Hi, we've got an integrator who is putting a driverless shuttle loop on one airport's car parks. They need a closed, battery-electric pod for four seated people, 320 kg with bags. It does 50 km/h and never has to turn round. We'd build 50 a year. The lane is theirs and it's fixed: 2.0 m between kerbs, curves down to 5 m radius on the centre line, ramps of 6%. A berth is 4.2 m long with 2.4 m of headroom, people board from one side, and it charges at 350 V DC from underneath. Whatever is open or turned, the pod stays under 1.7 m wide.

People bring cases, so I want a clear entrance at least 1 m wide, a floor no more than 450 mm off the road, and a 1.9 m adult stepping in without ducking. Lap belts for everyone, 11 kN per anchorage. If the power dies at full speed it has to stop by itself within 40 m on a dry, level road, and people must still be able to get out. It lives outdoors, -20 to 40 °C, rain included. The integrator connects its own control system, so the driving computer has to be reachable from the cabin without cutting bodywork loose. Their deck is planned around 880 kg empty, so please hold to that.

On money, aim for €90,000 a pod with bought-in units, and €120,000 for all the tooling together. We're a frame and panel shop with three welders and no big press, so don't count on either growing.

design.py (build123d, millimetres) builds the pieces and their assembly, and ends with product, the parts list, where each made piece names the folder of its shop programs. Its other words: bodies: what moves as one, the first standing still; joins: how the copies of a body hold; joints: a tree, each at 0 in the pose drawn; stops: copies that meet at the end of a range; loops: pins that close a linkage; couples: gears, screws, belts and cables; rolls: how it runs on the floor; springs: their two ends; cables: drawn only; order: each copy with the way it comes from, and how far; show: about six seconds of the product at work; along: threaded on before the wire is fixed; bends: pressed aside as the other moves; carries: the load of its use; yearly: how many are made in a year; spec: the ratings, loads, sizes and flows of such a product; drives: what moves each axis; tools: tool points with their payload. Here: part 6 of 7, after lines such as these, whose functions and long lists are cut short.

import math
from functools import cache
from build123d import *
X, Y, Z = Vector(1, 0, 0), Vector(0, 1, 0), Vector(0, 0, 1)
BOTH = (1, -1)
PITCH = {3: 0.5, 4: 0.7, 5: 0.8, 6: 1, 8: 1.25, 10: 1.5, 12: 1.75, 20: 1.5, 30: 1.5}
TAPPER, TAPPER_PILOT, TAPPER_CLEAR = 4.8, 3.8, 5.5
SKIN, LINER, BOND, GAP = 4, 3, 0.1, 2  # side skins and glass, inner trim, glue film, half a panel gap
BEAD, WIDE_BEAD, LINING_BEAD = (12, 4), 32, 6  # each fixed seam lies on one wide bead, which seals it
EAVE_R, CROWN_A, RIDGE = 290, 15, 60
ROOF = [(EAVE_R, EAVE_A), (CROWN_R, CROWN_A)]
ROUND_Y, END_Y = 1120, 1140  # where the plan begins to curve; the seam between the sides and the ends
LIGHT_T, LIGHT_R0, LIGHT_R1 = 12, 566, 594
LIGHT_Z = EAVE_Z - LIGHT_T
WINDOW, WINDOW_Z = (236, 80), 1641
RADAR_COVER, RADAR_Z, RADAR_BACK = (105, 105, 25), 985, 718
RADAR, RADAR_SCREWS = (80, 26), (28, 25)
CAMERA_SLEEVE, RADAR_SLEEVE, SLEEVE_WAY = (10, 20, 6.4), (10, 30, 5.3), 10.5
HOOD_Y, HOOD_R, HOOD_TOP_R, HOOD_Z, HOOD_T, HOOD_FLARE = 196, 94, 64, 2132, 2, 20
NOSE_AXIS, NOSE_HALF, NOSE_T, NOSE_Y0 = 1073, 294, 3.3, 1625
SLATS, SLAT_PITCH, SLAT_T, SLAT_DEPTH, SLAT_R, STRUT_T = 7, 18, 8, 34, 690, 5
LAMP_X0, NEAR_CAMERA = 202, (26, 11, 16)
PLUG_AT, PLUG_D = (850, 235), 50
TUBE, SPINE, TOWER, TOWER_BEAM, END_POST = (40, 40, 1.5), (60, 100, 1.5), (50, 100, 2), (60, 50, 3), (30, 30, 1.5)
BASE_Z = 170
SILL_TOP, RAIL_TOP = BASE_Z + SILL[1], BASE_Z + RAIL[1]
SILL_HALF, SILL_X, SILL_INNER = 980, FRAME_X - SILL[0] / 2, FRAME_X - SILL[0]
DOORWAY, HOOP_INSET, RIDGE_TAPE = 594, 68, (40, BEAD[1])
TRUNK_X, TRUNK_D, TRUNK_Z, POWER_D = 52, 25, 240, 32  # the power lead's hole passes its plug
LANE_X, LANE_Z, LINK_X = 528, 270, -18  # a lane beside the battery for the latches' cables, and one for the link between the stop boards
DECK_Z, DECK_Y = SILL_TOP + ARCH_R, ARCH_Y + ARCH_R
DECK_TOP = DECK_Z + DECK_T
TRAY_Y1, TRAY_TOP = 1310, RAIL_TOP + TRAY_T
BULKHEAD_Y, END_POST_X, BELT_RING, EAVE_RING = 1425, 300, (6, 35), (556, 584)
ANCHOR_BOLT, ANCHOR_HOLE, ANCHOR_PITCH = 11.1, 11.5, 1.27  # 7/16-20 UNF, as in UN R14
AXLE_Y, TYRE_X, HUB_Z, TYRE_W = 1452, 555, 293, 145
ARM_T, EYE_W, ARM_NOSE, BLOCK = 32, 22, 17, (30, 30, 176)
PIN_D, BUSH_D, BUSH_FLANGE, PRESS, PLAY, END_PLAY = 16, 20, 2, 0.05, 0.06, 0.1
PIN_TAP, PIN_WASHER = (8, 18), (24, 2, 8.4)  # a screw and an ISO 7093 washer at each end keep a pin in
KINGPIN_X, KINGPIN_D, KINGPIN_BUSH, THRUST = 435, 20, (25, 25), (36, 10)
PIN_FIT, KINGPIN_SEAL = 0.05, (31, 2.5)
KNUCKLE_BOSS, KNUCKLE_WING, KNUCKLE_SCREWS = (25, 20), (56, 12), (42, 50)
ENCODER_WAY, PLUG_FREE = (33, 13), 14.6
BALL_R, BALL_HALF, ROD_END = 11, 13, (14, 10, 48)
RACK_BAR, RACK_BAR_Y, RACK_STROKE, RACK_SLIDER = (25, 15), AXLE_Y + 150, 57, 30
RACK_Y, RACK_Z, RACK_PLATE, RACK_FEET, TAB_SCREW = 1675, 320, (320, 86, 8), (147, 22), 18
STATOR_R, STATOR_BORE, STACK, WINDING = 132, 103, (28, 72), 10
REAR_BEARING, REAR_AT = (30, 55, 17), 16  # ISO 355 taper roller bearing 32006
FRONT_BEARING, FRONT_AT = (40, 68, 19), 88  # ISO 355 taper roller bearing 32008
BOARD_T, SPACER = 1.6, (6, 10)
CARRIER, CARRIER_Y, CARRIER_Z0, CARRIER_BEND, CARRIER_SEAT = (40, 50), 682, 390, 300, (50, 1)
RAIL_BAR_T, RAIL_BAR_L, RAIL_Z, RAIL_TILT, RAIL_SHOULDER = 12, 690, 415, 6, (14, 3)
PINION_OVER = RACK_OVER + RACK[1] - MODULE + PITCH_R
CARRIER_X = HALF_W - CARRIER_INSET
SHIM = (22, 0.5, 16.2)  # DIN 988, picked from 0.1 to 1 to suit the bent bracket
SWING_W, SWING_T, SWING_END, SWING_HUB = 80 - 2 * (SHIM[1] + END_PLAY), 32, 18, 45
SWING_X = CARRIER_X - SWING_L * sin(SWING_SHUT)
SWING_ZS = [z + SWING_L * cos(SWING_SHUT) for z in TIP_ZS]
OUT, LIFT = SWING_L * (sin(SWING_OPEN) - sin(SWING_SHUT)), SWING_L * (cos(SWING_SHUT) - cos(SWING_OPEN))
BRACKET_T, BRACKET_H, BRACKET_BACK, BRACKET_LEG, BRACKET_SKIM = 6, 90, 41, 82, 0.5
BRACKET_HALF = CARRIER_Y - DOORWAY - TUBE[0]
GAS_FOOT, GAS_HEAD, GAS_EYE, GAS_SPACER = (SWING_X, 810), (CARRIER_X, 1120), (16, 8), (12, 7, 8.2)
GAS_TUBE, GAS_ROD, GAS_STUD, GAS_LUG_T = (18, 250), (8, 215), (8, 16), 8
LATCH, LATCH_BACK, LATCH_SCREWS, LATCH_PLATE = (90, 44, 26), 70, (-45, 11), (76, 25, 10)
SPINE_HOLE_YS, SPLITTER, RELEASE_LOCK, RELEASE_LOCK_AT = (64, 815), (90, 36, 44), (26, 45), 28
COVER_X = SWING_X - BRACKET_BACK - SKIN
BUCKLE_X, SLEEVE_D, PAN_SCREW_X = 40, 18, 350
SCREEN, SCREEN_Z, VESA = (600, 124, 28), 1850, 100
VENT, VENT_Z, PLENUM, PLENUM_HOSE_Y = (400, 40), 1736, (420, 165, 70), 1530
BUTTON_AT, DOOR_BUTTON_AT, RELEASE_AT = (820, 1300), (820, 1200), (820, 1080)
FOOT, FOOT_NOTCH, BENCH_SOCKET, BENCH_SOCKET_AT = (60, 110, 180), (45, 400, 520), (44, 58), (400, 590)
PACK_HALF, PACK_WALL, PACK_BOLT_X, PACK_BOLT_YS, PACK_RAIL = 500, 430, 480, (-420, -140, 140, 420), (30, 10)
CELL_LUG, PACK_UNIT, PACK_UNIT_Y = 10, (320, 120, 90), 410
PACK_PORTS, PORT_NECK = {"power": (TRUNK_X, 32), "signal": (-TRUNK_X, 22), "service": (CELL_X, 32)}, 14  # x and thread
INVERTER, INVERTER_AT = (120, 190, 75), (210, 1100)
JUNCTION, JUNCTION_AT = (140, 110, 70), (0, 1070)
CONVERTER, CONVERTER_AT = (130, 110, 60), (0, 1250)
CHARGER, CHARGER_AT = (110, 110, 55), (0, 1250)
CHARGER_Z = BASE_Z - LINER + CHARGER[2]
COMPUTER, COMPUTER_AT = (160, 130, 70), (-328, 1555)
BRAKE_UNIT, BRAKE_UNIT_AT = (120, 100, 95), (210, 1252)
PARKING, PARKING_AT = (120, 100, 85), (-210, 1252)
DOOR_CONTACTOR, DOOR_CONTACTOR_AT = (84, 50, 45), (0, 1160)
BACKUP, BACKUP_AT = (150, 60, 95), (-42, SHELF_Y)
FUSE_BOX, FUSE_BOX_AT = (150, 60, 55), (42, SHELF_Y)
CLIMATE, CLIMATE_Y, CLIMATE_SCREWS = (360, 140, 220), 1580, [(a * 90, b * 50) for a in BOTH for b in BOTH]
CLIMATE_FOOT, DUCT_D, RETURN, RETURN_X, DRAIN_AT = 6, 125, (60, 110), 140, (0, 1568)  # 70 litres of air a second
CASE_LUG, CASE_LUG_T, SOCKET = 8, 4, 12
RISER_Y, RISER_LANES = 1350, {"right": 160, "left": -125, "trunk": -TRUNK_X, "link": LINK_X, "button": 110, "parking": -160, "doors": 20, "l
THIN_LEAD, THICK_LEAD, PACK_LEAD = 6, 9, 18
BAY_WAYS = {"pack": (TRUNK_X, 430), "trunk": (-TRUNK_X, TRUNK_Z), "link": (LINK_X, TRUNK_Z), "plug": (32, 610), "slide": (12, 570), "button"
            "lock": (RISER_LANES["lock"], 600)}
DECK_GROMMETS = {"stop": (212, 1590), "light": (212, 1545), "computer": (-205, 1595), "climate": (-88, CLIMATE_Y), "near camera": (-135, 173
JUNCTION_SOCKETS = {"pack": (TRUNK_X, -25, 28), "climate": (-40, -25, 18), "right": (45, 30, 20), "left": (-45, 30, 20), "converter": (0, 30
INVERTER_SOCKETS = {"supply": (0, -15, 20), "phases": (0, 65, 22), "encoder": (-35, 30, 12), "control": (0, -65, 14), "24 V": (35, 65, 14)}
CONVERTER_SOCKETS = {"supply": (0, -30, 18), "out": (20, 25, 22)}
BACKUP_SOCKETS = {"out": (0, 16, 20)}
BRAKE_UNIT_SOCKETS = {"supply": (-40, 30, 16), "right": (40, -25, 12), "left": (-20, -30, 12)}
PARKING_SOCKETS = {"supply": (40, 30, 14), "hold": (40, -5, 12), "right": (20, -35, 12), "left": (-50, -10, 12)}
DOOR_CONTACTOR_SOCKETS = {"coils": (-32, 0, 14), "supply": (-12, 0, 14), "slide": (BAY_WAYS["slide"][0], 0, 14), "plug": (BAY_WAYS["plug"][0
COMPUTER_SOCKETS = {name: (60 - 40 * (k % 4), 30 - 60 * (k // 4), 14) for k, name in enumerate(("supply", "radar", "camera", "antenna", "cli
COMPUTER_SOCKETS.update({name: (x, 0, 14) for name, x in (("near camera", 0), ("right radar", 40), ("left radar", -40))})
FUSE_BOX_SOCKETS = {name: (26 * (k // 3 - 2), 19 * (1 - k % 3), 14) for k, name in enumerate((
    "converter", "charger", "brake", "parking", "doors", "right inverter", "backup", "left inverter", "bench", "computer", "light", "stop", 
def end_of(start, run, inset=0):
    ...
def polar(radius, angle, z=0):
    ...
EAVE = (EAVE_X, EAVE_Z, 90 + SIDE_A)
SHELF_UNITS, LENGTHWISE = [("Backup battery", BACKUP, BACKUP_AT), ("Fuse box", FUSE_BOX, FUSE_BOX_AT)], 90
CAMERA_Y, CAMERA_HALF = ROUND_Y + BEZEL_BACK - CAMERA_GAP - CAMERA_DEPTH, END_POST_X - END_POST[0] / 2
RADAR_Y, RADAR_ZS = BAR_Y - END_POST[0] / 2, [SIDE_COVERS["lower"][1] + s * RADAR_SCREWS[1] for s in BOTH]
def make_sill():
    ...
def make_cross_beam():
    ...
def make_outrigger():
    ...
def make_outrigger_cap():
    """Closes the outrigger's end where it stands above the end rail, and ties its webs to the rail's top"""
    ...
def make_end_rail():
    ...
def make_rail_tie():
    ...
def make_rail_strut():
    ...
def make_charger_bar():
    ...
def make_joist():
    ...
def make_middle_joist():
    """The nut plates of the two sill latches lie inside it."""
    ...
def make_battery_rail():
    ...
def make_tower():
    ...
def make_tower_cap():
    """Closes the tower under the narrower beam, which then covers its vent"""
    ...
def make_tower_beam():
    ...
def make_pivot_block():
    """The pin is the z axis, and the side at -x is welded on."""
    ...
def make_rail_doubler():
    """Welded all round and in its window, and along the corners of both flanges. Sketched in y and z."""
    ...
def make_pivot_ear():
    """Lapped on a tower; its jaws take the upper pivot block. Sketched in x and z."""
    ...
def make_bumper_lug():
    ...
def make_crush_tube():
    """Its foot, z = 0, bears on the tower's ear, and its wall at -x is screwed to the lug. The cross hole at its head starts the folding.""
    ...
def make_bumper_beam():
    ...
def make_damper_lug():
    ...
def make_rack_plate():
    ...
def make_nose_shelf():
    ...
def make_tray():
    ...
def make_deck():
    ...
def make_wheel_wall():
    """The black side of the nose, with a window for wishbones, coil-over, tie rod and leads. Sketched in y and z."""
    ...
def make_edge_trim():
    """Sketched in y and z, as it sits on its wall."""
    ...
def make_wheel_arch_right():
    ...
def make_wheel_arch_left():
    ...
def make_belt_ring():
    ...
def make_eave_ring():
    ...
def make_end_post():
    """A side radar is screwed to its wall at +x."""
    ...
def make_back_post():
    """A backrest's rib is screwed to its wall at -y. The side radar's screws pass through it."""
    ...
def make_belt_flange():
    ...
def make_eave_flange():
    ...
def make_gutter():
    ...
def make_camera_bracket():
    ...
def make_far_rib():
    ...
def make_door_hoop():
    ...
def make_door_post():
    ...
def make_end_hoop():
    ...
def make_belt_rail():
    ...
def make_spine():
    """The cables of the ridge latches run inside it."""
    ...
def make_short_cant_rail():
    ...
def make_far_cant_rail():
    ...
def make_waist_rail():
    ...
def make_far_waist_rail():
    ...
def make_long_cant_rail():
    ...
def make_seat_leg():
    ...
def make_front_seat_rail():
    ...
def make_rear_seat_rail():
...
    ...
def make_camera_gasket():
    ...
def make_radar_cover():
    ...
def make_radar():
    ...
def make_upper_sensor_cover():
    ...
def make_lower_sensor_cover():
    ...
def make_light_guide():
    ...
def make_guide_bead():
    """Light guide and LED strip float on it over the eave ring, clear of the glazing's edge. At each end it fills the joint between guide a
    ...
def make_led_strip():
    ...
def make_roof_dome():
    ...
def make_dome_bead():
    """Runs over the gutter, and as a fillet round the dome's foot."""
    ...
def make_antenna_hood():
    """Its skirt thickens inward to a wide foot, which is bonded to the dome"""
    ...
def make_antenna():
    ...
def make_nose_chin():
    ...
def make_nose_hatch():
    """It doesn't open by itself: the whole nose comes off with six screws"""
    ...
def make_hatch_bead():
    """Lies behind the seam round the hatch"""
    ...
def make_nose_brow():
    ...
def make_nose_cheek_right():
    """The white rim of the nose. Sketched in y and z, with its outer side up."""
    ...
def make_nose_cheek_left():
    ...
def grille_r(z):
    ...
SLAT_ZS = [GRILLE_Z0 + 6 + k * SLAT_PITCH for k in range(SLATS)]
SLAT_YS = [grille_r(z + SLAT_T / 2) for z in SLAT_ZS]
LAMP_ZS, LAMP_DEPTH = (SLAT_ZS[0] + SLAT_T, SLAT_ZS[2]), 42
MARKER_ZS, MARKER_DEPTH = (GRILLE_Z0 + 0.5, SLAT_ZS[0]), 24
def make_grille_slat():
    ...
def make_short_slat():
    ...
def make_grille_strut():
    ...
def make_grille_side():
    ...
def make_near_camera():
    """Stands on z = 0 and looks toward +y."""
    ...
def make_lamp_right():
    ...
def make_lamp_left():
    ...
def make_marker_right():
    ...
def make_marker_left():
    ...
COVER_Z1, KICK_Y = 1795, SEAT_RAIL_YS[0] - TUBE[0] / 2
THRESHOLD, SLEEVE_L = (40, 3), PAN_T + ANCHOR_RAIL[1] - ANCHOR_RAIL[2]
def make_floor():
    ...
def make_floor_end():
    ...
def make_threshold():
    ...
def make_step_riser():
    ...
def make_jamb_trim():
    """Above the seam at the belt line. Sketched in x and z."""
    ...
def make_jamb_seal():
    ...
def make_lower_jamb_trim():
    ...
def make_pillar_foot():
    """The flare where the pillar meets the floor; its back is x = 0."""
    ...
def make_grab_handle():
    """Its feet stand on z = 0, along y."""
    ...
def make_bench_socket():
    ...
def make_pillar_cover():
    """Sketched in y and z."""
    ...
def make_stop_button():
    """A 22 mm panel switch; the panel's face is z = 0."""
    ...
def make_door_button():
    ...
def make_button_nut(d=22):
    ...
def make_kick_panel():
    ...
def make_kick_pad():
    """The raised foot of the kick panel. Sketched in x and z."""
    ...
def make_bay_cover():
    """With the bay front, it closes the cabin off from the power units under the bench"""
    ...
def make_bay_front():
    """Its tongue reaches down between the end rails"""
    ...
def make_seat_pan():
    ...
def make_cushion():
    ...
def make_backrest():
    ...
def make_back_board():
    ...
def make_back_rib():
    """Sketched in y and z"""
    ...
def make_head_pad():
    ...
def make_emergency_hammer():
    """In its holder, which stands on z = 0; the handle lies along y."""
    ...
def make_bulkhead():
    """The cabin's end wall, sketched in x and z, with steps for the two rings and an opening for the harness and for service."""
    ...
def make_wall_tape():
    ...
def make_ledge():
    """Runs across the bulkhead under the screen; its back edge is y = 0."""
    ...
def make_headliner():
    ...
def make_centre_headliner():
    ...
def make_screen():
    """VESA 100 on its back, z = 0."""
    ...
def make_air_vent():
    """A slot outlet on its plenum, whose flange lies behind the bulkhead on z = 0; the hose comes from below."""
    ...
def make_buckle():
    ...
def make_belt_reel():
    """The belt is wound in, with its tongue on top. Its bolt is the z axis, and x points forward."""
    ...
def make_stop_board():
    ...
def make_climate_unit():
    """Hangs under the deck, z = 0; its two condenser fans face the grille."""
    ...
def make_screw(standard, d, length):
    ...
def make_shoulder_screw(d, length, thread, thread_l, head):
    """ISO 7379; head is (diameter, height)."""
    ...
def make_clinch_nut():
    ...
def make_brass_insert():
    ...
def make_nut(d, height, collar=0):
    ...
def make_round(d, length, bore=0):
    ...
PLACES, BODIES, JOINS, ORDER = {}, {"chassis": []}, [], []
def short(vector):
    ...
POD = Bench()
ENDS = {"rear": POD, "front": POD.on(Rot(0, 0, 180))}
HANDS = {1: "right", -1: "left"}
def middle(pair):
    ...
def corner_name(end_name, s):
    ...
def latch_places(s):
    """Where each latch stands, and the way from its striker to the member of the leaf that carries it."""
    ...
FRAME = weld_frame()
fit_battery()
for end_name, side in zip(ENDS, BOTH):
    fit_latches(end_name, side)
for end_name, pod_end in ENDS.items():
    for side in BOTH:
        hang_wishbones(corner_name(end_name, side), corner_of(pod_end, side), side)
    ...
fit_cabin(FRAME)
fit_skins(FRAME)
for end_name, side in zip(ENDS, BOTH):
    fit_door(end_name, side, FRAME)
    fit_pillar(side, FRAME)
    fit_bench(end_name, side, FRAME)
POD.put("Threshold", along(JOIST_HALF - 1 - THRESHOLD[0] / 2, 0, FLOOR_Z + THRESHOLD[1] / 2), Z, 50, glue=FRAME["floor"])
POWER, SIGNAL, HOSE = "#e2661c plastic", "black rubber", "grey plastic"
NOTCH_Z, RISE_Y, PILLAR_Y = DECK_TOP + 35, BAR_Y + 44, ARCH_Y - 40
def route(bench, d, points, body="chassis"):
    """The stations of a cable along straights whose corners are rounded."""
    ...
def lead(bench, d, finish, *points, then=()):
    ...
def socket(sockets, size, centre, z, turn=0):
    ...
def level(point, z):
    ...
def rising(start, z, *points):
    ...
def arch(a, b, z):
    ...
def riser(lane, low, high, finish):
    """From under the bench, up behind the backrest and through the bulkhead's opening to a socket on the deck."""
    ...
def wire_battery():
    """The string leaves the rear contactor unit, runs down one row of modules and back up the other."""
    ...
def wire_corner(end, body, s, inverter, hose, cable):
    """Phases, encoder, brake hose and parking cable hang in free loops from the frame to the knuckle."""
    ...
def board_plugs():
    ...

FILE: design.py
def wire_end(name, end, door):
    """door is the side that the doors lie on, in this end's coordinates."""
    junction, converter = socket(JUNCTION_SOCKETS, JUNCTION, JUNCTION_AT, TRAY_TOP), socket(CONVERTER_SOCKETS, CONVERTER, CONVERTER_AT, TRAY_TOP)
    fuses, computer = socket(FUSE_BOX_SOCKETS, FUSE_BOX, FUSE_BOX_AT, TRAY_TOP, LENGTHWISE), socket(COMPUTER_SOCKETS, COMPUTER, COMPUTER_AT, DECK_TOP)
    brake, parking = socket(BRAKE_UNIT_SOCKETS, BRAKE_UNIT, BRAKE_UNIT_AT, TRAY_TOP), socket(PARKING_SOCKETS, PARKING, PARKING_AT, TRAY_TOP)
    contactor = socket(DOOR_CONTACTOR_SOCKETS, DOOR_CONTACTOR, DOOR_CONTACTOR_AT, TRAY_TOP)
    board, grommets = board_plugs(), {way: Vector(x, y, DECK_Z) for way, (x, y) in DECK_GROMMETS.items()}
    pack_y, tower_y, round_hose = PACK_HALF + 8, AXLE_Y - 77, CLIMATE_Y + 95

    lead(end, PACK_LEAD, POWER, (TRUNK_X, pack_y, TRUNK_Z), *arch(Vector(TRUNK_X, 908, TRUNK_Z), junction["pack"], BAY_WAYS["pack"][1]))
    charger = Vector(0, CHARGER_AT[1] + CHARGER[1] / 2, CHARGER_Z - 25)
    lead(end, 14, POWER, *arch(junction["charger"], charger + Y * 55, 520), charger)
    lead(end, THIN_LEAD, SIGNAL, *arch(fuses["charger"], charger + Vector(42, 40), 375), charger + X * 42)
    lead(end, 10, POWER, *arch(junction["converter"], converter["supply"], 400))
    lead(end, 10, POWER, *rising(junction["climate"], 610, (-70, RISER_Y, 610), (-70, CLIMATE_Y - CLIMATE[1] / 2, 610)))
    lead(end, 12, SIGNAL, *arch(converter["out"], fuses["converter"], 400))
    lead(end, 12, SIGNAL, *arch(socket(BACKUP_SOCKETS, BACKUP, BACKUP_AT, TRAY_TOP, LENGTHWISE)["out"], fuses["backup"], 425))
    lead(end, 10, SIGNAL, *rising(fuses["brake"], 420, (fuses["brake"].X, RISER_Y, 420), level(brake["supply"], 420), brake["supply"]))
    lead(end, THIN_LEAD, SIGNAL, *rising(fuses["parking"], 430, (-70, tower_y, 430), level(parking["supply"], 430), parking["supply"]))
    lead(end, THICK_LEAD, SIGNAL, *arch(fuses["doors"], contactor["supply"], 450))
    for way, start, low, high in (("parking", parking["hold"], 520, 915), ("doors", contactor["coils"], 540, 880)):
        lead(end, THIN_LEAD, SIGNAL, *rising(start, low), *riser(RISER_LANES[way], low, high, board[way]))
    lead(end, THIN_LEAD, SIGNAL, *rising(fuses["stop"], 495, level(grommets["stop"], 495)), *arch(grommets["stop"], board["supply"], 845)[1:])
    lead(end, THIN_LEAD, SIGNAL, *rising(fuses["computer"], 505, level(grommets["computer"], 505)), *arch(grommets["computer"], computer["supply"], 915)[1:])
    lead(end, THIN_LEAD, SIGNAL, *rising(computer["stop"], 930, (-100, round_hose, 930), (100, round_hose, 930), level(board["computer"], 930), board["computer"]))
    lead(end, THIN_LEAD, SIGNAL, *arch(computer["climate"], grommets["climate"] - Z * CLIMATE_FOOT, 880))
    lead(end, THICK_LEAD, SIGNAL, (-TRUNK_X, pack_y, TRUNK_Z), *riser(RISER_LANES["trunk"], TRUNK_Z, 900, computer["trunk"]))
    z = RACK_Z + 78
    lead(end, 10, SIGNAL, *rising(fuses["rack"], z, (fuses["rack"].X, RACK_BAR_Y, z), (-150, RACK_BAR_Y, z), (-150, RACK_Y, z), (-90 - SOCKET, RACK_Y, z)))
    for s, hand in HANDS.items():
        inverter = socket(INVERTER_SOCKETS, INVERTER, (s * INVERTER_AT[0], INVERTER_AT[1]), TRAY_TOP)
        lead(end, 12, POWER, *arch(junction[hand], inverter["supply"], 410))
        lead(end, THIN_LEAD, SIGNAL, *rising(inverter["control"], 540), *riser(RISER_LANES[hand], 540, 835 + 5 * s, board[hand]))
        lead(end, THIN_LEAD, SIGNAL, *rising(fuses[f"{hand} inverter"], 480, (s * 68, tower_y, 480), level(inverter["24 V"], 480), inverter["24 V"]))
        wire_corner(end, f"{corner_name(name, s)} knuckle", s, inverter, brake[hand], parking[hand])
        lamp, marker = (Vector(polar(grille_r(middle(zs)) - depth, 90 - s * a, middle(zs))) + Y * NOSE_AXIS for zs, depth, a in ((LAMP_ZS, LAMP_DEPTH, 22), (MARKER_ZS, MARKER_DEPTH, 19)))
        behind = lamp - Y * 55
        lead(end, 5, SIGNAL, *rising(fuses[f"{hand} lamp"], 512, level(behind, 512), behind, lamp))
        tap = Vector(polar(grille_r(middle(LAMP_ZS)) - LAMP_DEPTH, 90 - s * 19, middle(LAMP_ZS))) + Y * NOSE_AXIS
        lead(end, 3, SIGNAL, tap, tap - Y * 20, (marker.X, tap.Y - 20, marker.Z), marker)
        radar = Vector(s * (END_POST_X + END_POST[0] / 2), RADAR_Y + RADAR_SCREWS[0] + 18, middle(RADAR_ZS))
        lead(end, THIN_LEAD, SIGNAL, *rising(computer[f"{hand} radar"], 1000 + 15 * s, (-240, radar.Y, 1040 + 15 * s), (-240 + 20 * (s + 1), radar.Y, radar.Z), radar))

    def to_pillar(way):
        """From the door contactor out through the bay's front."""
        x, z = BAY_WAYS[way]
        return rising(contactor[way], z, (x, PILLAR_Y, z))

    def from_board(way, high):
        """From the stop board down behind the backrest and out through the bay's front."""
        x, z = BAY_WAYS[way]
        return *riser(x, z, high, board[way])[::-1], (x, PILLAR_Y, z)

    lock = (door * (COVER_X + SKIN + SPLITTER[2] + RELEASE_LOCK[1]), RELEASE_AT[0] + RELEASE_LOCK_AT, RELEASE_AT[1])
    slide_x, slide_z, motor_y = door * (CARRIER_X + OUT - CARRIER[0] / 2 - 28), RAIL_Z + PINION_OVER + LIFT - 24, CARRIER_Y + BRACKET_HALF - BRACKET_SKIM + 70
    for d, first, last, then in (
            (THICK_LEAD, to_pillar("plug"), [(door * SWING_X, PILLAR_Y, SWING_ZS[0]), (door * SWING_X, motor_y, SWING_ZS[0])], []),
            (THICK_LEAD, to_pillar("slide"), [(door * 530, PILLAR_Y, 410), (door * 530, 820, 410)],
             route(end, THICK_LEAD, [(slide_x, CARRIER_Y, slide_z - 15), (slide_x, CARRIER_Y, slide_z)], f"{name} carrier")),
            (THIN_LEAD, from_board("lock", 825), [(door * 570, PILLAR_Y, lock[2]), (door * 570, *lock[1:]), lock], []),
            (THIN_LEAD, from_board("button", 850), [(door * 515, PILLAR_Y, BUTTON_AT[1]), (door * 515, BUTTON_AT[0], BUTTON_AT[1]), (door * (COVER_X + 40), *BUTTON_AT)], [])):
        lead(end, d, SIGNAL, *first, (last[0][0], PILLAR_Y, first[-1][2]), *last, then=then)
    x, z = BAY_WAYS["bench"]
    lead(end, THIN_LEAD, SIGNAL, *rising(fuses["bench"], 500, (x, tower_y, 500), (x, TRAY_Y1 - 20, z), (x, PILLAR_Y, z)),
         (door * BENCH_SOCKET_AT[0], PILLAR_Y - 10, BENCH_SOCKET_AT[1]), (door * BENCH_SOCKET_AT[0], KICK_Y - SKIN + 30, BENCH_SOCKET_AT[1]))
    (y, z), x, low = DOOR_BUTTON_AT, door * (SWING_X + 24), SWING_ZS[0] + 12
    lead(end, 5, SIGNAL, (door * (COVER_X + 40), y, z), (x, y, z), (x, y + 60, z), (x, y + 60, low), (x, motor_y, low))
    wire_release(end, door, motor_y)

    eye = Vector(-NEAR_CAMERA[0] / 2, NOSE_AXIS + SLAT_YS[-2] - NEAR_CAMERA[1] / 2, SLAT_ZS[-2] + SLAT_T + 5)
    lead(end, 5, SIGNAL, *arch(computer["near camera"], level(grommets["near camera"], eye.Z), 970), eye)
    lead(end, 7, SIGNAL, *rising(computer["camera"], 1400, (-95, 1570, 1540), (-95, 1570, WINDOW_Z - 25), (-95, CAMERA_Y, WINDOW_Z - 25)))
    lead(end, THIN_LEAD, SIGNAL, *rising(computer["radar"], RADAR_Z, (0, 1750, RADAR_Z), (0, ROUND_Y + RADAR_BACK - RADAR[1], RADAR_Z)))
    lead(end, 7, SIGNAL, *rising(computer["screen"], 1300, (-238, 1520, 1500), (-238, 1520, SCREEN_Z), (0, 1520, SCREEN_Z), (0, BULKHEAD_Y, SCREEN_Z)))
    lead(end, THIN_LEAD, SIGNAL, *rising(computer["antenna"], 1300, (-238, 1550, 1500), (-238, 1550, 1820), (-140, 1540, 1900), (0, 1440, 1995), (0, ROUND_Y + HOOD_Y, 2010),
                                         (0, ROUND_Y + HOOD_Y, HOOD_Z - HOOD_T - 22)))
    strip_z = LIGHT_Z + LIGHT_T / 2 - 1
    inner, outer = (Vector(polar(r, 50, strip_z)) + Y * ROUND_Y for r in (EAVE_RING[0] - 25, LIGHT_R0 - 4))
    lead(end, THIN_LEAD, SIGNAL, *rising(fuses["light"], 505, level(grommets["light"], 505), level(grommets["light"], 1200), level(inner, 1400), inner, outer))
    lead(end, DUCT_D, HOSE, (0, CLIMATE_Y, DECK_Z - CLIMATE_FOOT), (0, CLIMATE_Y, 1150), (0, PLENUM_HOSE_Y, 1450), (0, PLENUM_HOSE_Y, VENT_Z - PLENUM[2] / 2 - 25))
    lead(end, 12, HOSE, (*DRAIN_AT, DECK_Z - CLIMATE[2]), (*DRAIN_AT, BASE_Z - LINER))


def wire_release(end, door, motor_y):
    """Looms of a Bowden cable and a lead run from the splitter to the three latches and to the plug motor's clutch and driver."""
    def loom(d, *points):
        lead(end, d, SIGNAL, *[(door * x, y, z) for x, y, z in points])

    (y, z), x = RELEASE_AT, COVER_X + SKIN + 9
    top, bottom = z + SPLITTER[1] / 2, z - SPLITTER[1] / 2
    sill, ridge, post = ((place * Pos(-LATCH_BACK, 0, LATCH[2] / 2)).position for place, _ in latch_places(1).values())
    over = [end_of(EAVE, run, HOOP_INSET + 12)[:2] for run in ([(EAVE_R, 1)], [(EAVE_R, 24)], [(EAVE_R, 47)], ROOF[:1])]
    near, far = SPINE_HOLE_YS
    loom(THICK_LEAD, (x, y - 5, bottom), (x, y - 5, 400), (LANE_X, y - 60, LANE_Z), (LANE_X, 230, LANE_Z), (LANE_X, 160, sill.Z), (440, 130, sill.Z), (440, sill.Y, sill.Z), sill)
    loom(THICK_LEAD, (x, y - 35, top), (x, y - 35, top + 40), (x - 3, post.Y, top + 100), (x - 3, post.Y, post.Z), post)
    loom(THICK_LEAD, (x + 22, y + 35, top), (x + 22, y + 35, 1600), *[(u, far, v) for u, v in over], (70, far, ridge.Z), (-35, far, ridge.Z), (-35, near, ridge.Z), (ridge.X, near, ridge.Z))
    loom(THICK_LEAD, (x + 22, y + 15, bottom), (x + 22, y + 15, SWING_ZS[0] + 25), (x + 22, motor_y, SWING_ZS[0] + 25))
    loom(THIN_LEAD, (SILL_INNER - 12, *PLUG_AT), (x, *PLUG_AT), (x, y + 75, PLUG_AT[1] + 45), (x, y + 75, 900), (x, y + 35, 990), (x, y + 35, bottom))


def wire_link():
    """Carries both stop loops from board to board, along the far side of the battery."""
    def half(far):
        z = RAIL_TOP + 20
        return [*riser(LINK_X, TRUNK_Z, 820, board_plugs()["link"])[::-1], (LINK_X, 800, TRUNK_Z), (LINK_X, 750, z), (LINK_X, 700, z), (far * 460, 700, z), (far * LANE_X, 700, LANE_Z)]

    lead(POD, THIN_LEAD, SIGNAL, *half(-1), *[(-x, -y, z) for x, y, z in half(1)[::-1]])


wire_battery()
wire_link()
for end_name, side in zip(ENDS, BOTH):
    wire_end(end_name, ENDS[end_name], side)


def copies(piece, shape):
    return [place * shape for place in PLACES[piece]]


def made(material, finish, *names):
    return {name: {"folder": name.lower().replace(" ", "_"), "material": material, "finish": finish} for name in names}


def bought(what, finish, material, grams, threads=None):
    return {"bought": what, "finish": finish, "material": material, "grams": grams, **({"threads": threads} if threads else {})}


def tapped(d, points, way, depth):
    return [{"male": False, "d": d, "pitch": PITCH[d], "from": short(p), "to": short(Vector(p) + way * depth)} for p in points]


def stud(d, pitch, start, end):
    return [{"male": True, "d": d, "pitch": pitch, "from": [0, 0, start], "to": [0, 0, end]}]


def nut_thread(d, pitch, height):
    return [{"male": False, "d": d, "pitch": pitch, "from": [0, 0, 0], "to": [0, 0, height]}]


def adhesive(grams):
    return bought("elastic polyurethane glazing adhesive, laid as a bead", "black rubber", "polyurethane rubber", grams)


STEEL, STRONG_STEEL, TEMPERED = "mild steel S235", "structural steel S355", "alloy steel 42CrMo4"
ALU, SHEET_ALU, FRAME_ALU, STRONG_ALU = "aluminium 6061-T6", "aluminium 5052-H32", "aluminium 6063-T6", "aluminium 7075-T6"
WHITE, PALE, CREAM, GREY = "#f1f0ee paint", "#cfd2d0 paint", "#e4dfd0 plastic", "#a9b1ae plastic"
BLACK, GLOSS_BLACK, SMOKED = "#161618 paint", "#0c0c0e paint", "#101216 plastic"
WHEEL_MOTOR = "frameless torque motor 264 x 44 for 350 V, wound for 500 rpm at 290 V, 4.7 kW, 90 N m rated, 200 N m peak, with winding thermistor"
WHEEL = "wheel 14 x 4.5J ET50 PCD 100 with cone seats, and tyre 145/80 R14"
RACK_UNIT = "electric steering rack actuator, servo motor 24 V 600 W with spring-applied holding brake, belt and ball screw, centre take-off, with driver and angle sensors"
COIL_OVER = "coil-over damper 467 mm, stroke 76, with spring 70 N/mm, free length 190, and a progressive bump stop 50 x 60"
SLIDE_MOTOR = "bevel gear motor 24 V 50 W, 25:1, 120 rpm, 3 N m, with encoder and CAN driver"
PLUG_MOTOR = "self-locking worm gear motor 24 V 150 W, 7 rpm, 90 N m, with encoder, CAN door controller and a clutch that a cable releases"
DOOR_LATCH = "door latch actuator, rotary claw with cinching gear motor 24 V 20 W, 11 kN to UN R11, with pawl, shut switch and cable release"
GAS_SPRING = "gas spring 8 x 18 with eyes, 400 N, 440 long, stroke 150"
RELEASE = "emergency door release, pull handle for a 22 mm hole under a sealed tear-off cap, with alarm switch"
RELEASE_SPLITTER = "Bowden cable splitter, two pulls to four cables, with a 24 V 4 W solenoid bolt that blocks it while powered"
THRUST_BEARING = "capped and sealed thrust ball bearing, size 51104, 20 x 36 x 10"
SENSING = "with a cordless sensing strip"

if __name__ == "__main__":
    assembly = Compound(children=[
        *copies("Sill", make_sill()),  # Sill
        *copies("Cross beam", make_cross_beam()),  # Cross beam
        *copies("Outrigger", make_outrigger()),  # Outrigger
        *copies("Outrigger cap", make_outrigger_cap()),  # Outrigger cap
        *copies("Joist", make_joist()),  # Joist
        *copies("Middle joist", make_middle_joist()),  # Middle joist
        *copies("Battery rail", make_battery_rail()),  # Battery rail
        *copies("Tower", make_tower()),  # Tower
        *copies("Tower cap", make_tower_cap()),  # Tower cap
        *copies("Tower beam", make_tower_beam()),  # Tower beam
        *copies("Pivot block", make_pivot_block()),  # Pivot block
        *copies("Rail doubler", make_rail_doubler()),  # Rail doubler
        *copies("Pivot ear", make_pivot_ear()),  # Pivot ear
        *copies("Bumper lug", make_bumper_lug()),  # Bumper lug
        *copies("Crush tube", make_crush_tube()),  # Crush tube
        *copies("Bumper beam", make_bumper_beam()),  # Bumper beam
        *copies("Damper lug", make_damper_lug()),  # Damper lug
        *copies("Rack plate", make_rack_plate()),  # Rack plate
        *copies("Nose shelf", make_nose_shelf()),  # Nose shelf
        *copies("Tray", make_tray()),  # Tray
        *copies("Deck", make_deck()),  # Deck
        *copies("Wheel wall", make_wheel_wall()),  # Wheel wall
        *copies("Wheel arch right", make_wheel_arch_right()),  # Wheel arch right
        *copies("Wheel arch left", make_wheel_arch_left()),  # Wheel arch left
        *copies("Belt ring", make_belt_ring()),  # Belt ring
        *copies("Eave ring", make_eave_ring()),  # Eave ring
        *copies("End post", make_end_post()),  # End post
        *copies("Back post", make_back_post()),  # Back post
        *copies("Far rib", make_far_rib()),  # Far rib
        *copies("Door hoop", make_door_hoop()),  # Door hoop
        *copies("Door post", make_door_post()),  # Door post
        *copies("End hoop", make_end_hoop()),  # End hoop
        *copies("Belt rail", make_belt_rail()),  # Belt rail
        *copies("Spine", make_spine()),  # Spine
        *copies("Short cant rail", make_short_cant_rail()),  # Short cant rail
        *copies("Long cant rail", make_long_cant_rail()),  # Long cant rail
        *copies("Far cant rail", make_far_cant_rail()),  # Far cant rail
        *copies("Waist rail", make_waist_rail()),  # Waist rail
        *copies("Far waist rail", make_far_waist_rail()),  # Far waist rail
        *copies("Seat leg", make_seat_leg()),  # Seat leg
        *copies("Front seat rail", make_front_seat_rail()),  # Front seat rail
        *copies("Rear seat rail", make_rear_seat_rail()),  # Rear seat rail
        *copies("Rail tie", make_rail_tie()),  # Rail tie
        *copies("Rail strut", make_rail_strut()),  # Rail strut
        *copies("Charger bar", make_charger_bar()),  # Charger bar
        *copies("Gutter", make_gutter()),  # Gutter
        *copies("Belt flange", make_belt_flange()),  # Belt flange
        *copies("Eave flange", make_eave_flange()),  # Eave flange
        *copies("Camera bracket", make_camera_bracket()),  # Camera bracket
        *copies("Seat stay", make_seat_stay()),  # Seat stay
        *copies("Belt anchor", make_belt_anchor()),  # Belt anchor
        *copies("Bay tab", make_bay_tab()),  # Bay tab
        *copies("Handle boss", make_handle_boss()),  # Handle boss
        *copies("Latch plate", make_latch_plate()),  # Latch plate
        *copies("Latch gusset", make_latch_gusset()),  # Latch gusset
        *copies("Nut plate", make_nut_plate()),  # Nut plate
        *copies("Gas spring lug", make_gas_spring_lug()),  # Gas spring lug
        *copies("End rail", make_end_rail()),  # End rail
        *copies("Swing bracket", make_swing_bracket()),  # Swing bracket
        *copies("Fairing strap", make_fairing_strap()),  # Fairing strap
        *copies("Steering arm", make_steering_arm()),  # Steering arm
        *copies("Rack bar", make_rack_bar()),  # Rack bar
        *copies("Battery tray", make_battery_tray()),  # Battery tray
        *copies("Battery end", make_battery_end()),  # Battery end
        *copies("Battery lid", make_battery_lid()),  # Battery lid
        *copies("Module rail", make_module_rail()),  # Module rail
        *copies("Lid bar", make_lid_bar()),  # Lid bar
        *copies("Threshold", make_threshold()),  # Threshold
        *copies("Motor housing", make_motor_housing()),  # Motor housing
        *copies("Motor cover", make_motor_cover()),  # Motor cover
        *copies("Wishbone", make_wishbone()),  # Wishbone
        *copies("Knuckle", make_knuckle()),  # Knuckle
        *copies("Swing arm", make_swing_arm()),  # Swing arm
        *copies("Carrier post", make_carrier_post()),  # Carrier post
        *copies("Yoke", make_yoke()),  # Yoke
        *copies("Rotor hub", make_rotor_hub()),  # Rotor hub
        *copies("Kingpin", make_kingpin()),  # Kingpin
        *copies("Wishbone pin", make_wishbone_pin()),  # Wishbone pin
        *copies("Tip pin", make_tip_pin()),  # Tip pin
        *copies("Tie rod", make_tie_rod()),  # Tie rod
        *copies("Hub shaft", make_hub_shaft()),  # Hub shaft
        *copies("Setting ring", make_setting_ring()),  # Setting ring
        *copies("Magnet holder", make_magnet_holder()),  # Magnet holder
        *copies("Pivot pin", make_pivot_pin()),  # Pivot pin
        *copies("Door rack", make_door_rack()),  # Door rack
        *copies("Door pinion", make_door_pinion()),  # Door pinion
        *copies("Lead stile", make_lead_stile()),  # Lead stile
        *copies("Trailing stile", make_trailing_stile()),  # Trailing stile
        *copies("Cap rib", make_cap_rib()),  # Cap rib
        *copies("Door bottom rail", make_door_bottom_rail()),  # Door bottom rail
        *copies("Door top rail", make_door_bottom_rail()),  # Door top rail
        *copies("Cap eave rail", make_cap_eave_rail()),  # Cap eave rail
        *copies("Cap tip rail", make_cap_tip_rail()),  # Cap tip rail
        *copies("Lower rail bar", make_lower_rail_bar()),  # Lower rail bar
        *copies("Upper rail bar", make_upper_rail_bar()),  # Upper rail bar
        *copies("Striker lug", make_striker_lug()),  # Striker lug
        *copies("Encoder board", make_encoder_board()),  # Encoder board
        *copies("Stop board", make_stop_board()),  # Stop board
        *copies("Fairing shell right", make_fairing_shell_right()),  # Fairing shell right
        *copies("Fairing shell left", make_fairing_shell_left()),  # Fairing shell left
        *copies("Fairing cap right", make_fairing_cap_right()),  # Fairing cap right
        *copies("Fairing cap left", make_fairing_cap_left()),  # Fairing cap left
        *copies("Door cap", make_door_cap()),  # Door cap
        *copies("Far roof", make_far_roof()),  # Far roof
        *copies("Rocker", make_rocker()),  # Rocker
        *copies("Side panel right", make_side_panel_right()),  # Side panel right
        *copies("Side panel left", make_side_panel_left()),  # Side panel left
        *copies("Sill plug", make_sill_plug()),  # Sill plug
        *copies("Belt front", make_belt_front()),  # Belt front
        *copies("Roof dome", make_roof_dome()),  # Roof dome
        *copies("Nose chin", make_nose_chin()),  # Nose chin
        *copies("Nose hatch", make_nose_hatch()),  # Nose hatch
        *copies("Nose brow", make_nose_brow()),  # Nose brow
        *copies("Nose cheek right", make_nose_cheek_right()),  # Nose cheek right
        *copies("Nose cheek left", make_nose_cheek_left()),  # Nose cheek left
        *copies("Grille slat", make_grille_slat()),  # Grille slat
        *copies("Short slat", make_short_slat()),  # Short slat
        *copies("Grille strut", make_grille_strut()),  # Grille strut
        *copies("Grille side", make_grille_side()),  # Grille side
        *copies("Roof well", make_roof_well()),  # Roof well
        *copies("Cap liner", make_cap_liner()),  # Cap liner
        *copies("Door lining", make_door_lining()),  # Door lining
        *copies("Undertray", make_undertray()),  # Undertray
        *copies("Step riser", make_step_riser()),  # Step riser
        *copies("Bay cover", make_bay_cover()),  # Bay cover
        *copies("Bay front", make_bay_front()),  # Bay front
        *copies("Jamb trim", make_jamb_trim()),  # Jamb trim
        *copies("Lower jamb trim", make_lower_jamb_trim()),  # Lower jamb trim
        *copies("Pillar foot", make_pillar_foot()),  # Pillar foot
        *copies("Stile trim", make_stile_trim()),  # Stile trim
        *copies("Stile trim foot", make_stile_trim_foot()),  # Stile trim foot
        *copies("Pillar cover", make_pillar_cover()),  # Pillar cover
        *copies("Kick panel", make_kick_panel()),  # Kick panel
        *copies("Kick pad", make_kick_pad()),  # Kick pad
        *copies("Bulkhead", make_bulkhead()),  # Bulkhead
        *copies("Ledge", make_ledge()),  # Ledge
        *copies("Headliner", make_headliner()),  # Headliner
        *copies("Centre headliner", make_centre_headliner()),  # Centre headliner
        *copies("End glazing", make_end_glazing()),  # End glazing
        *copies("Light guide", make_light_guide()),  # Light guide
        *copies("Sensor bezel", make_sensor_bezel()),  # Sensor bezel
        *copies("Radar cover", make_radar_cover()),  # Radar cover
        *copies("Upper sensor cover", make_upper_sensor_cover()),  # Upper sensor cover
        *copies("Lower sensor cover", make_lower_sensor_cover()),  # Lower sensor cover
        *copies("Fairing insert", make_fairing_insert()),  # Fairing insert
        *copies("Fairing post", make_fairing_post()),  # Fairing post
        *copies("Antenna hood", make_antenna_hood()),  # Antenna hood
        *copies("Floor", make_floor()),  # Floor
        *copies("Floor end", make_floor_end()),  # Floor end
        *copies("Seat pan", make_seat_pan()),  # Seat pan
        *copies("Back board", make_back_board()),  # Back board
        *copies("Back rib", make_back_rib()),  # Back rib
        *copies("Cushion", make_cushion()),  # Cushion
        *copies("Backrest", make_backrest()),  # Backrest
        *copies("Head pad", make_head_pad()),  # Head pad
        *copies("Battery module", make_battery_module()),  # Battery module
        *copies("Contactor unit", make_case(PACK_UNIT, CELL_LUG, 8, 6)),  # Contactor unit
        *copies("Cell monitor", make_case(PACK_UNIT, CELL_LUG, 8, 6)),  # Cell monitor
        *copies("Grommet", make_grommet(THIN_LEAD)),  # Grommet
        *copies("Large grommet", make_grommet(THICK_LEAD)),  # Large grommet
        *copies("Power grommet", make_grommet(PACK_LEAD, POWER_D)),  # Power grommet
        *copies("Spine grommet", make_grommet(THICK_LEAD, wall=SPINE[2])),  # Spine grommet
        *copies("Valve plug", make_grommet(0)),  # Valve plug
        *copies("Power socket", make_port(32, 36, 30, 28)),  # Power socket
        *copies("Signal socket", make_port(22, 24, 24, 16)),  # Signal socket
        *copies("Service plug", make_port(32, 44, 36)),  # Service plug
        *copies("Pack vent", make_port(32, 36, 12)),  # Pack vent
        *copies("Port nut", make_button_nut(32)),  # Port nut
        *copies("Junction box", make_case(JUNCTION, sockets=JUNCTION_SOCKETS)),  # Junction box
        *copies("Inverter", make_case(INVERTER, fins=9, sockets=INVERTER_SOCKETS)),  # Inverter
        *copies("Converter", make_case(CONVERTER, fins=11, sockets=CONVERTER_SOCKETS)),  # Converter
        *copies("Computer", make_case(COMPUTER, fins=15, sockets=COMPUTER_SOCKETS)),  # Computer
        *copies("Backup battery", make_case(BACKUP, sockets=BACKUP_SOCKETS)),  # Backup battery
        *copies("Fuse box", make_case(FUSE_BOX, sockets=FUSE_BOX_SOCKETS)),  # Fuse box
        *copies("Brake unit", make_case(BRAKE_UNIT, sockets=BRAKE_UNIT_SOCKETS)),  # Brake unit
        *copies("Parking actuator", make_case(PARKING, sockets=PARKING_SOCKETS)),  # Parking actuator
        *copies("Door contactor", make_case(DOOR_CONTACTOR, sockets=DOOR_CONTACTOR_SOCKETS)),  # Door contactor
        *copies("Climate unit", make_climate_unit()),  # Climate unit
        *copies("Charging socket", make_charging_socket()),  # Charging socket
        *copies("Spacer", make_round(*SPACER, 3.2)),  # Spacer
        *copies("Rack housing", make_rack_housing()),  # Rack housing
        *copies("Rack slider", make_rack_slider()),  # Rack slider

        *copies("Damper body", make_damper_body()),  # Damper body
        *copies("Damper rod", make_damper_rod()),  # Damper rod
        *copies("Coil spring", make_coil_spring()),  # Coil spring
        *copies("Bump stop", make_bump_stop()),  # Bump stop
        *copies("Rod end", make_rod_end()),  # Rod end
        *copies("Rod end ball", make_rod_end_ball()),  # Rod end ball
        *copies("Pivot bush", make_bush(PIN_D, BUSH_D, EYE_W)),  # Pivot bush
        *copies("Bracket bush", make_bush(PIN_D, BUSH_D, BRACKET_T - 1)),  # Bracket bush
        *copies("Kingpin bush", make_bush(KINGPIN_D, *KINGPIN_BUSH)),  # Kingpin bush
        *copies("Kingpin sleeve", make_round(KINGPIN_BUSH[0] + PRESS, KINGPIN_BUSH[1], KINGPIN_D + PLAY)),  # Kingpin sleeve
        *copies("Thrust race", make_round(THRUST[0], THRUST[1] / 2, KINGPIN_D + 0.4)),  # Thrust race
        *copies("Thrust cap", make_round(THRUST[0], THRUST[1] / 2, KINGPIN_D + PLAY)),  # Thrust cap
        *copies("Kingpin seal", make_o_ring(*KINGPIN_SEAL)),  # Kingpin seal
        *copies("Grease nipple", make_grease_nipple()),  # Grease nipple
        *copies("Stator", make_stator()),  # Stator
        *copies("Rotor", make_rotor()),  # Rotor
        *copies("Outer bearing cup", make_bearing_cup(FRONT_BEARING)),  # Outer bearing cup
        *copies("Outer bearing cone", make_bearing_cone(FRONT_BEARING)),  # Outer bearing cone
        *copies("Inner bearing cup", make_bearing_cup(REAR_BEARING)),  # Inner bearing cup
        *copies("Inner bearing cone", make_bearing_cone(REAR_BEARING)),  # Inner bearing cone
        *copies("Shaft seal", make_shaft_seal()),  # Shaft seal
        *copies("O-ring", make_o_ring(2 * STATOR_R, O_RING)),  # O-ring
        *copies("Key", make_key()),  # Key
        *copies("Lock nut", make_lock_nut()),  # Lock nut
        *copies("Magnet", make_round(*MAGNET)),  # Magnet
        *copies("Gland", make_gland()),  # Gland
        *copies("Lead seal", make_round(PLUG_FREE, KNUCKLE_WING[1], 5)),  # Lead seal
        *copies("Blank plug", make_round(PLUG_FREE, KNUCKLE_WING[1])),  # Blank plug
        *copies("Lead clip", make_lead_clip()),  # Lead clip
        *copies("Brake disc", make_brake_disc()),  # Brake disc
        *copies("Caliper", make_caliper()),  # Caliper
        *copies("Parking caliper", make_parking_caliper()),  # Parking caliper
        *copies("Rim", make_rim()),  # Rim
        *copies("Tyre", make_tyre()),  # Tyre
        *copies("Guide rail", make_guide_rail()),  # Guide rail
        *copies("Guide block", make_guide_block()),  # Guide block
        *copies("Door buffer", make_door_buffer()),  # Door buffer
        *copies("Slide motor", make_slide_motor()),  # Slide motor
        *copies("Slide motor shaft", make_slide_motor_shaft()),  # Slide motor shaft
        *copies("Plug motor", make_plug_motor()),  # Plug motor
        *copies("Plug motor shaft", make_plug_motor_shaft()),  # Plug motor shaft
        *copies("Cross pin", make_round(CROSS_PIN, SWING_T)),  # Cross pin
        *copies("Shim", make_round(*SHIM)),  # Shim
        *copies("Gas spring rod", make_gas_spring_rod()),  # Gas spring rod
        *copies("Gas spring tube", make_gas_spring_tube()),  # Gas spring tube
        *copies("Eye spacer", make_round(*GAS_SPACER)),  # Eye spacer
        *copies("Latch", make_latch()),  # Latch
        *copies("Latch claw", make_latch_claw()),  # Latch claw
        *copies("Striker", make_striker()),  # Striker
        *copies("Release handle", make_release_handle()),  # Release handle
        *copies("Release guard", make_release_guard()),  # Release guard
        *copies("Release splitter", make_release_splitter()),  # Release splitter
        *copies("Release lock", make_round(*RELEASE_LOCK)),  # Release lock
        *copies("Release knob", make_release_knob()),  # Release knob
        *copies("Door glass", make_door_glass()),  # Door glass
        *copies("Quarter glass", make_quarter_glass()),  # Quarter glass
        *copies("Edge seal", make_edge_seal()),  # Edge seal
        *copies("Cap end seal", make_cap_end_seal()),  # Cap end seal
        *copies("Cap tip seal", make_cap_tip_seal()),  # Cap tip seal
        *copies("Cap eave seal", make_cap_eave_seal()),  # Cap eave seal
        *copies("Post seal", make_post_seal()),  # Post seal
        *copies("Sill seal", make_sill_seal()),  # Sill seal
        *copies("Jamb seal", make_jamb_seal()),  # Jamb seal
        *copies("Post plug", make_post_plug()),  # Post plug
        *copies("Wall tape", make_wall_tape()),  # Wall tape
        *copies("Ridge tape", make_ridge_tape()),  # Ridge tape
        *copies("Rib bead", make_rib_bead()),  # Rib bead
        *copies("Post bead", upright_bead(BEAD_FOOT)),  # Post bead
        *copies("Stile bead", upright_bead(STILE_Z0)),  # Stile bead
        *copies("Hoop bead", make_hoop_bead()),  # Hoop bead
        *copies("Far hoop bead", make_far_hoop_bead()),  # Far hoop bead
        *copies("Cap bead", make_cap_bead()),  # Cap bead
        *copies("Belt bead", make_belt_bead()),  # Belt bead
        *copies("Skirt bead", make_skirt_bead()),  # Skirt bead
        *copies("Hatch bead", make_hatch_bead()),  # Hatch bead
        *copies("Lining bead", make_lining_bead()),  # Lining bead
        *copies("Guide bead", make_guide_bead()),  # Guide bead
        *copies("Glazing bead", make_glazing_bead()),  # Glazing bead
        *copies("Dome bead", make_dome_bead()),  # Dome bead
        *copies("Bottom bead", straight_bead(BOTTOM_BEAD)),  # Bottom bead
        *copies("Tip bead", straight_bead(TIP_RAIL)),  # Tip bead
        *copies("Long bead", straight_bead(LONG_BEAD)),  # Long bead
        *copies("Short bead", straight_bead(SHORT_BEAD, WIDE_BEAD)),  # Short bead
        *copies("Eave bead", straight_bead(LONG_BEAD, WIDE_BEAD)),  # Eave bead
        *copies("Waist bead", straight_bead(WAIST_BEAD, WIDE_BEAD)),  # Waist bead
        *copies("Top bead", straight_bead(TOP_BEAD, WIDE_BEAD)),  # Top bead
        *copies("Sill bead", straight_bead((-SILL_HALF, SILL_HALF))),  # Sill bead
        *copies("Lamp right", make_lamp_right()),  # Lamp right
        *copies("Lamp left", make_lamp_left()),  # Lamp left
        *copies("Marker right", make_marker_right()),  # Marker right
        *copies("Marker left", make_marker_left()),  # Marker left
        *copies("LED strip", make_led_strip()),  # LED strip
        *copies("Camera unit", make_camera_unit()),  # Camera unit
        *copies("Camera gasket", make_camera_gasket()),  # Camera gasket
        *copies("Near camera", make_near_camera()),  # Near camera
        *copies("Radar", make_radar()),  # Radar
        *copies("Antenna", make_antenna()),  # Antenna
        *copies("Screen", make_screen()),  # Screen
        *copies("Air vent", make_air_vent()),  # Air vent
        *copies("Crush sleeve", make_round(SLEEVE_D, SLEEVE_L, ANCHOR_HOLE)),  # Crush sleeve
        *copies("Edge trim", make_edge_trim()),  # Edge trim
        *copies("Camera sleeve", make_round(*CAMERA_SLEEVE)),  # Camera sleeve
        *copies("Radar sleeve", make_round(*RADAR_SLEEVE)),  # Radar sleeve
        *copies("Buckle", make_buckle()),  # Buckle
        *copies("Belt reel", make_belt_reel()),  # Belt reel
        *copies("Buckle bolt", make_screw("ISO4017", ANCHOR_BOLT, 76)),  # Buckle bolt
        *copies("Reel bolt", make_screw("ISO4017", ANCHOR_BOLT, 22)),  # Reel bolt
        *copies("Anchor nut", make_nut(ANCHOR_BOLT, 9.5)),  # Anchor nut
        *copies("Grab handle", make_grab_handle()),  # Grab handle
        *copies("Emergency hammer", make_emergency_hammer()),  # Emergency hammer
        *copies("Bench socket", make_bench_socket()),  # Bench socket
        *copies("Stop button", make_stop_button()),  # Stop button
        *copies("Door button", make_door_button()),  # Door button
        *copies("Button nut", make_button_nut()),  # Button nut
        *copies("Pin washer", make_round(*PIN_WASHER)),  # Pin washer
        *copies("Weld nut M5", make_nut(5, 4)),  # Weld nut M5
        *copies("Shoulder screw 16x90", make_shoulder_screw(PIN_D, 90, 12, 18, (24, 11))),  # Shoulder screw 16x90
        *copies("Shoulder screw 8x16", make_shoulder_screw(*GAS_STUD, 6, 11, (13, 5.5))),  # Shoulder screw 8x16
        *copies("Wheel bolt M12x22", make_wheel_bolt()),  # Wheel bolt M12x22
        *copies("Clinch nut M5", make_clinch_nut()),  # Clinch nut M5
        *copies("Brass insert", make_brass_insert()),  # Brass insert
        *copies("Nut M12", make_nut(12, 10.8, 3.6)),  # Nut M12
        *copies("Thin nut M10", make_nut(10, 5)),  # Thin nut M10
        *copies("Bolt M12x70", make_screw("ISO4017", 12, 70)),  # Bolt M12x70
        *copies("Bolt M12x110", make_screw("ISO4017", 12, 110)),  # Bolt M12x110
        *copies("Button screw M4x8", make_screw("ISO7380", 4, 8)),  # Button screw M4x8
        *copies("Button screw M4x10", make_screw("ISO7380", 4, 10)),  # Button screw M4x10
        *copies("Screw M3x16", make_screw("ISO7380", 3, 16)),  # Screw M3x16
        *copies("Screw M3x20", make_screw("ISO7380", 3, 20)),  # Screw M3x20
        *copies("Screw M4x12", make_screw("ISO4762", 4, 12)),  # Screw M4x12
        *copies("Screw M5x8", make_screw("ISO4762", 5, 8)),  # Screw M5x8
        *copies("Screw M5x10", make_screw("ISO4762", 5, 10)),  # Screw M5x10
        *copies("Screw M5x12", make_screw("ISO4762", 5, 12)),  # Screw M5x12
        *copies("Screw M5x16", make_screw("ISO4762", 5, 16)),  # Screw M5x16
        *copies("Screw M5x20", make_screw("ISO4762", 5, 20)),  # Screw M5x20
        *copies("Screw M5x25", make_screw("ISO4762", 5, 25)),  # Screw M5x25
        *copies("Screw M5x40", make_screw("ISO4762", 5, 40)),  # Screw M5x40
        *copies("Screw M5x45", make_screw("ISO4762", 5, 45)),  # Screw M5x45
        *copies("Screw M6x14", make_screw("ISO4762", 6, 14)),  # Screw M6x14
        *copies("Screw M6x20", make_screw("ISO4762", 6, 20)),  # Screw M6x20
        *copies("Screw M6x25", make_screw("ISO4762", 6, 25)),  # Screw M6x25
        *copies("Screw M6x30", make_screw("ISO4762", 6, 30)),  # Screw M6x30
        *copies("Screw M6x110", make_screw("ISO4762", 6, 110)),  # Screw M6x110
        *copies("Screw M8x16", make_screw("ISO4762", 8, 16)),  # Screw M8x16
        *copies("Screw M8x20", make_screw("ISO4762", 8, 20)),  # Screw M8x20
        *copies("Screw M8x25", make_screw("ISO4762", 8, 25)),  # Screw M8x25
        *copies("Screw M8x35", make_screw("ISO4762", 8, 35)),  # Screw M8x35
        *copies("Screw M8x45", make_screw("ISO4762", 8, 45)),  # Screw M8x45
        *copies("Screw M10x25", make_screw("ISO4762", 10, 25)),  # Screw M10x25
        *copies("Screw M10x30", make_screw("ISO4762", 10, 30)),  # Screw M10x30
        *copies("Screw M10x40", make_screw("ISO4762", 10, 40)),  # Screw M10x40
        *copies("Screw M10x45", make_screw("ISO4762", 10, 45)),  # Screw M10x45
        *copies("Set screw M5x8", make_screw("ISO4026", 5, 8)),  # Set screw M5x8
        *copies("Set screw M6x6", make_screw("ISO4026", 6, 6)),  # Set screw M6x6
        *copies("Set screw M6x12", make_screw("ISO4026", 6, 12)),  # Set screw M6x12
        *copies("Set screw M8x10", make_screw("ISO4026", 8, 10)),  # Set screw M8x10
        *copies("Tapping screw 4.8x13", make_screw("TAPPING", TAPPER, 13)),  # Tapping screw 4.8x13
        *copies("Tapping screw 4.8x16", make_screw("TAPPING", TAPPER, 16)),  # Tapping screw 4.8x16
        *copies("Tapping screw 4.8x25", make_screw("TAPPING", TAPPER, 25)),  # Tapping screw 4.8x25
        *copies("Tapping screw 4.8x32", make_screw("TAPPING", TAPPER, 32)),  # Tapping screw 4.8x32
    ])

product = {
    "name": "Driverless transit pod",
    "yearly": 50,
    "pieces": {
        **made(STEEL, BLACK, "Sill", "Cross beam", "Outrigger", "Joist", "Battery rail", "Tower", "Tower beam", "Pivot block", "Damper lug", "Rack plate",
               "Nose shelf", "Tray", "Deck", "Wheel wall", "Wheel arch right", "Wheel arch left", "Belt ring", "Eave ring", "End post", "Far rib", "Door hoop",
               "Door post", "End hoop", "Belt rail", "Spine", "Short cant rail", "Long cant rail", "Seat leg", "Front seat rail", "Rail tie", "Rail strut",
               "Charger bar", "Gutter", "Belt flange", "Eave flange", "Camera bracket", "Bay tab", "Handle boss", "Gas spring lug", "Middle joist", "Bumper lug",
               "Far cant rail", "Waist rail", "Far waist rail", "Outrigger cap", "Tower cap"),
        **made(STRONG_STEEL, BLACK, "End rail", "Swing bracket", "Rear seat rail", "Seat stay", "Belt anchor", "Latch plate", "Rail doubler", "Pivot ear", "Back post",
               "Latch gusset"),
        **made(STRONG_STEEL, "zinc steel", "Nut plate"),
        **made(FRAME_ALU, BLACK, "Fairing strap", "Bumper beam", "Crush tube"),
        **made(TEMPERED, BLACK, "Steering arm", "Rack bar"),
        **made(SHEET_ALU, "aluminium", "Battery tray", "Battery end", "Battery lid", "Bay cover", "Bay front"),
        **made(ALU, "aluminium", "Module rail", "Lid bar", "Threshold", "Motor housing", "Motor cover", "Magnet holder"),
        **made(ALU, BLACK, "Wishbone", "Knuckle", "Swing arm", "Carrier post"),
        **made(STRONG_ALU, "black anodised aluminium", "Yoke"),
        **made(STRONG_ALU, "aluminium", "Rotor hub"),
        **made("hardened shaft steel", "chrome", "Kingpin", "Wishbone pin"),
        **made("stainless steel 303", "stainless steel", "Tie rod"),
        **made(TEMPERED, "steel", "Hub shaft", "Pivot pin", "Tip pin", "Setting ring"),
        **made("steel C45", "steel", "Door rack", "Door pinion"),
        **made(FRAME_ALU, PALE, "Lead stile", "Trailing stile", "Cap rib", "Door bottom rail", "Cap eave rail", "Cap tip rail", "Lower rail bar", "Upper rail bar"),
        "Door top rail": {"folder": "door_bottom_rail", "material": FRAME_ALU, "finish": PALE},
        **made(ALU, PALE, "Striker lug"),
        **made("FR4", "green plastic", "Encoder board", "Stop board"),
        **made("ABS", WHITE, "Fairing shell right", "Fairing shell left", "Fairing cap right", "Fairing cap left", "Door cap", "Far roof", "Rocker",
               "Side panel right", "Side panel left", "Sill plug", "Belt front", "Roof dome", "Nose chin", "Nose hatch", "Nose brow", "Nose cheek right",
               "Nose cheek left", "Grille slat", "Short slat", "Grille strut", "Grille side"),
        **made("ABS", GREY, "Roof well", "Cap liner", "Door lining"),
        **made("ABS", "black plastic", "Undertray", "Step riser"),
        **made("ABS", CREAM, "Jamb trim", "Lower jamb trim", "Stile trim", "Stile trim foot", "Pillar cover", "Kick panel", "Kick pad", "Bulkhead", "Ledge",
               "Headliner", "Centre headliner"),
        **made("PC", SMOKED, "End glazing"),
        **made("acrylic", "#fff1e0 plastic", "Light guide"),
        **made("PA12", GLOSS_BLACK, "Sensor bezel", "Radar cover", "Upper sensor cover", "Lower sensor cover", "Fairing insert"),
        **made("ABS", "white plastic", "Fairing post"),
        **made("PA12", WHITE, "Antenna hood"),
        **made("PA12", "#e4dfd0 paint", "Pillar foot"),
        **made("plywood", "#b9b2aa paint", "Floor", "Floor end"),
        **made("plywood", "#5c5c5e paint", "Seat pan", "Back board", "Back rib"),
        **made("foam", "#e8893c plastic", "Cushion"),
        **made("foam", "#3c3b3a plastic", "Backrest"),
        **made("foam", "#6f6a64 plastic", "Head pad"),
        "Battery module": bought("lithium-ion module VDA 355, 44 V 50 Ah, with thermistors and protection board", "aluminium", "aluminium", 12000),
        "Contactor unit": bought("battery disconnect unit 400 V 150 A with contactor, precharge and fuse", "black plastic", "PA6-GF30 V0", 2600),
        "Cell monitor": bought("battery management unit, 48 cells, CAN, with insulation monitor", "black plastic", "PA6-GF30 V0", 1500),
        "Grommet": bought("slit rubber grommet 25 x 6 for a 2 mm wall", "black rubber", "rubber EPDM", 4),
        "Large grommet": bought("slit rubber grommet 25 x 9 for a 2 mm wall", "black rubber", "rubber EPDM", 4),
        "Power grommet": bought("slit rubber grommet 32 x 18 for a 2 mm wall", "black rubber", "rubber EPDM", 5),
        "Spine grommet": bought("slit rubber grommet 25 x 9 for a 1.5 mm wall", "black rubber", "rubber EPDM", 4),
        "Edge trim": bought("rubber edge channel 5.5 x 9 for a 1.5 mm wall", "black rubber", "rubber EPDM", 14),
        "Valve plug": bought("blind rubber grommet 25 for a 2 mm wall", "black rubber", "rubber EPDM", 4),
        "Power socket": bought("sealed panel socket 400 V 100 A, two poles and interlock, IP67, M32", "#e2661c plastic", "PA6-GF30 V0", 110, stud(32, 1.5, 0, -PORT_NECK)),
        "Signal socket": bought("sealed panel socket, 8 poles, IP67, M22", "black plastic", "PA6-GF30 V0", 25, stud(22, 1, 0, -PORT_NECK)),
        "Service plug": bought("manual service disconnect 400 V 150 A, IP67, M32", "#e2661c plastic", "PA6-GF30 V0", 160, stud(32, 1.5, 0, -PORT_NECK)),
        "Pack vent": bought("breather and burst vent with membrane, IP67, M32", "black plastic", "PA6-GF30 V0", 25, stud(32, 1.5, 0, -PORT_NECK)),
        "Port nut": bought("panel nut M32 x 1.5", "black plastic", "PA6-GF30", 5, nut_thread(32, 1.5, 6)),
        "Junction box": bought("fused junction box 400 V 100 A, five ways, IP67", "#e2661c plastic", "PA6-GF30 V0", 1400),
        "Inverter": bought("traction inverter 400 V 60 A peak, CAN, safe torque off, isolated 5 V encoder supply, motor thermistor input, 24 V output while moving, IP67", "aluminium", "aluminium", 2800),
        "Converter": bought("DC-DC converter 350 V to 24 V 1500 W, IP67", "aluminium", "aluminium", 1900),
        "Computer": bought("driving computer 24 V 90 W with radio, CAN and Ethernet", "dark grey paint", "aluminium", 2600),
        "Backup battery": bought("LiFePO4 battery 24 V 6 Ah with protection and thermistor", "black plastic", "ABS V0", 1600),
        "Fuse box": bought("fuse box 24 V 80 A, fifteen ways, with a CAN hub, IP67", "black plastic", "PA6-GF30 V0", 450),
        "Brake unit": bought("electro-hydraulic brake unit 24 V 400 W, 100 bar, two outlets with anti-lock valves, reservoir and CAN", "aluminium", "aluminium", 2600),
        "Parking actuator": bought("spring-applied parking brake puller 24 V 60 W for two cables, with a 6 W holding magnet and CAN", "black plastic", "PA6-GF30 V0", 2400),
        "Door contactor": bought("two-channel safety contactor 24 V 20 A with mirror contacts, two outlets, IP67", "black plastic", "PA6-GF30 V0", 350),
        "Climate unit": bought("heat pump unit 350 V 1200 W with condenser fans, blower and cut-out", "black paint", "aluminium", 14000, tapped(6, [(x, y, 0) for x, y in CLIMATE_SCREWS], -Z, 14)),
        "Charging socket": bought("underbody charging socket 400 V 60 A, shuttered, with contactor", "black plastic", "PA6-GF30 V0", 900),
        "Spacer": bought("nylon spacer 6 x 3.2 x 10", "white plastic", "PA6", 0.3),
        "Rack housing": bought(RACK_UNIT, "aluminium", "aluminium", 8500),
        "Rack slider": bought(RACK_UNIT, "steel", "steel", 1200),
        "Damper body": bought(COIL_OVER, "black paint", "steel", 1600),
        "Damper rod": bought(COIL_OVER, "chrome", "steel", 750),
        "Coil spring": bought(COIL_OVER, "black paint", "spring steel", 1700),
        "Bump stop": bought(COIL_OVER, "#d8c78a plastic", "foam", 50),
        "Rod end": bought("rod end M10 male, high misalignment", "zinc steel", "steel", 55, [{"male": True, "d": 10, "pitch": 1.5, "from": [ROD_END[0] + 5, 0, 0], "to": [ROD_END[2], 0, 0]}]),
        "Rod end ball": bought("rod end M10 male, high misalignment", "chrome", "steel", 30),
        "Pivot bush": bought("flanged bronze bush 16 x 20 x 24, PTFE lined, with a lip seal in each end", "bronze", "sintered bronze", 22),
        "Bracket bush": bought("flanged bronze bush 16 x 20 x 7", "bronze", "sintered bronze", 10),
        "Kingpin bush": bought("flanged bronze bush 20 x 25 x 27", "bronze", "sintered bronze", 38),
        "Kingpin sleeve": bought("bronze bush 20 x 25 x 25", "bronze", "sintered bronze", 31),
        "Thrust race": bought(THRUST_BEARING, "steel", "bearing steel 100Cr6", 22),
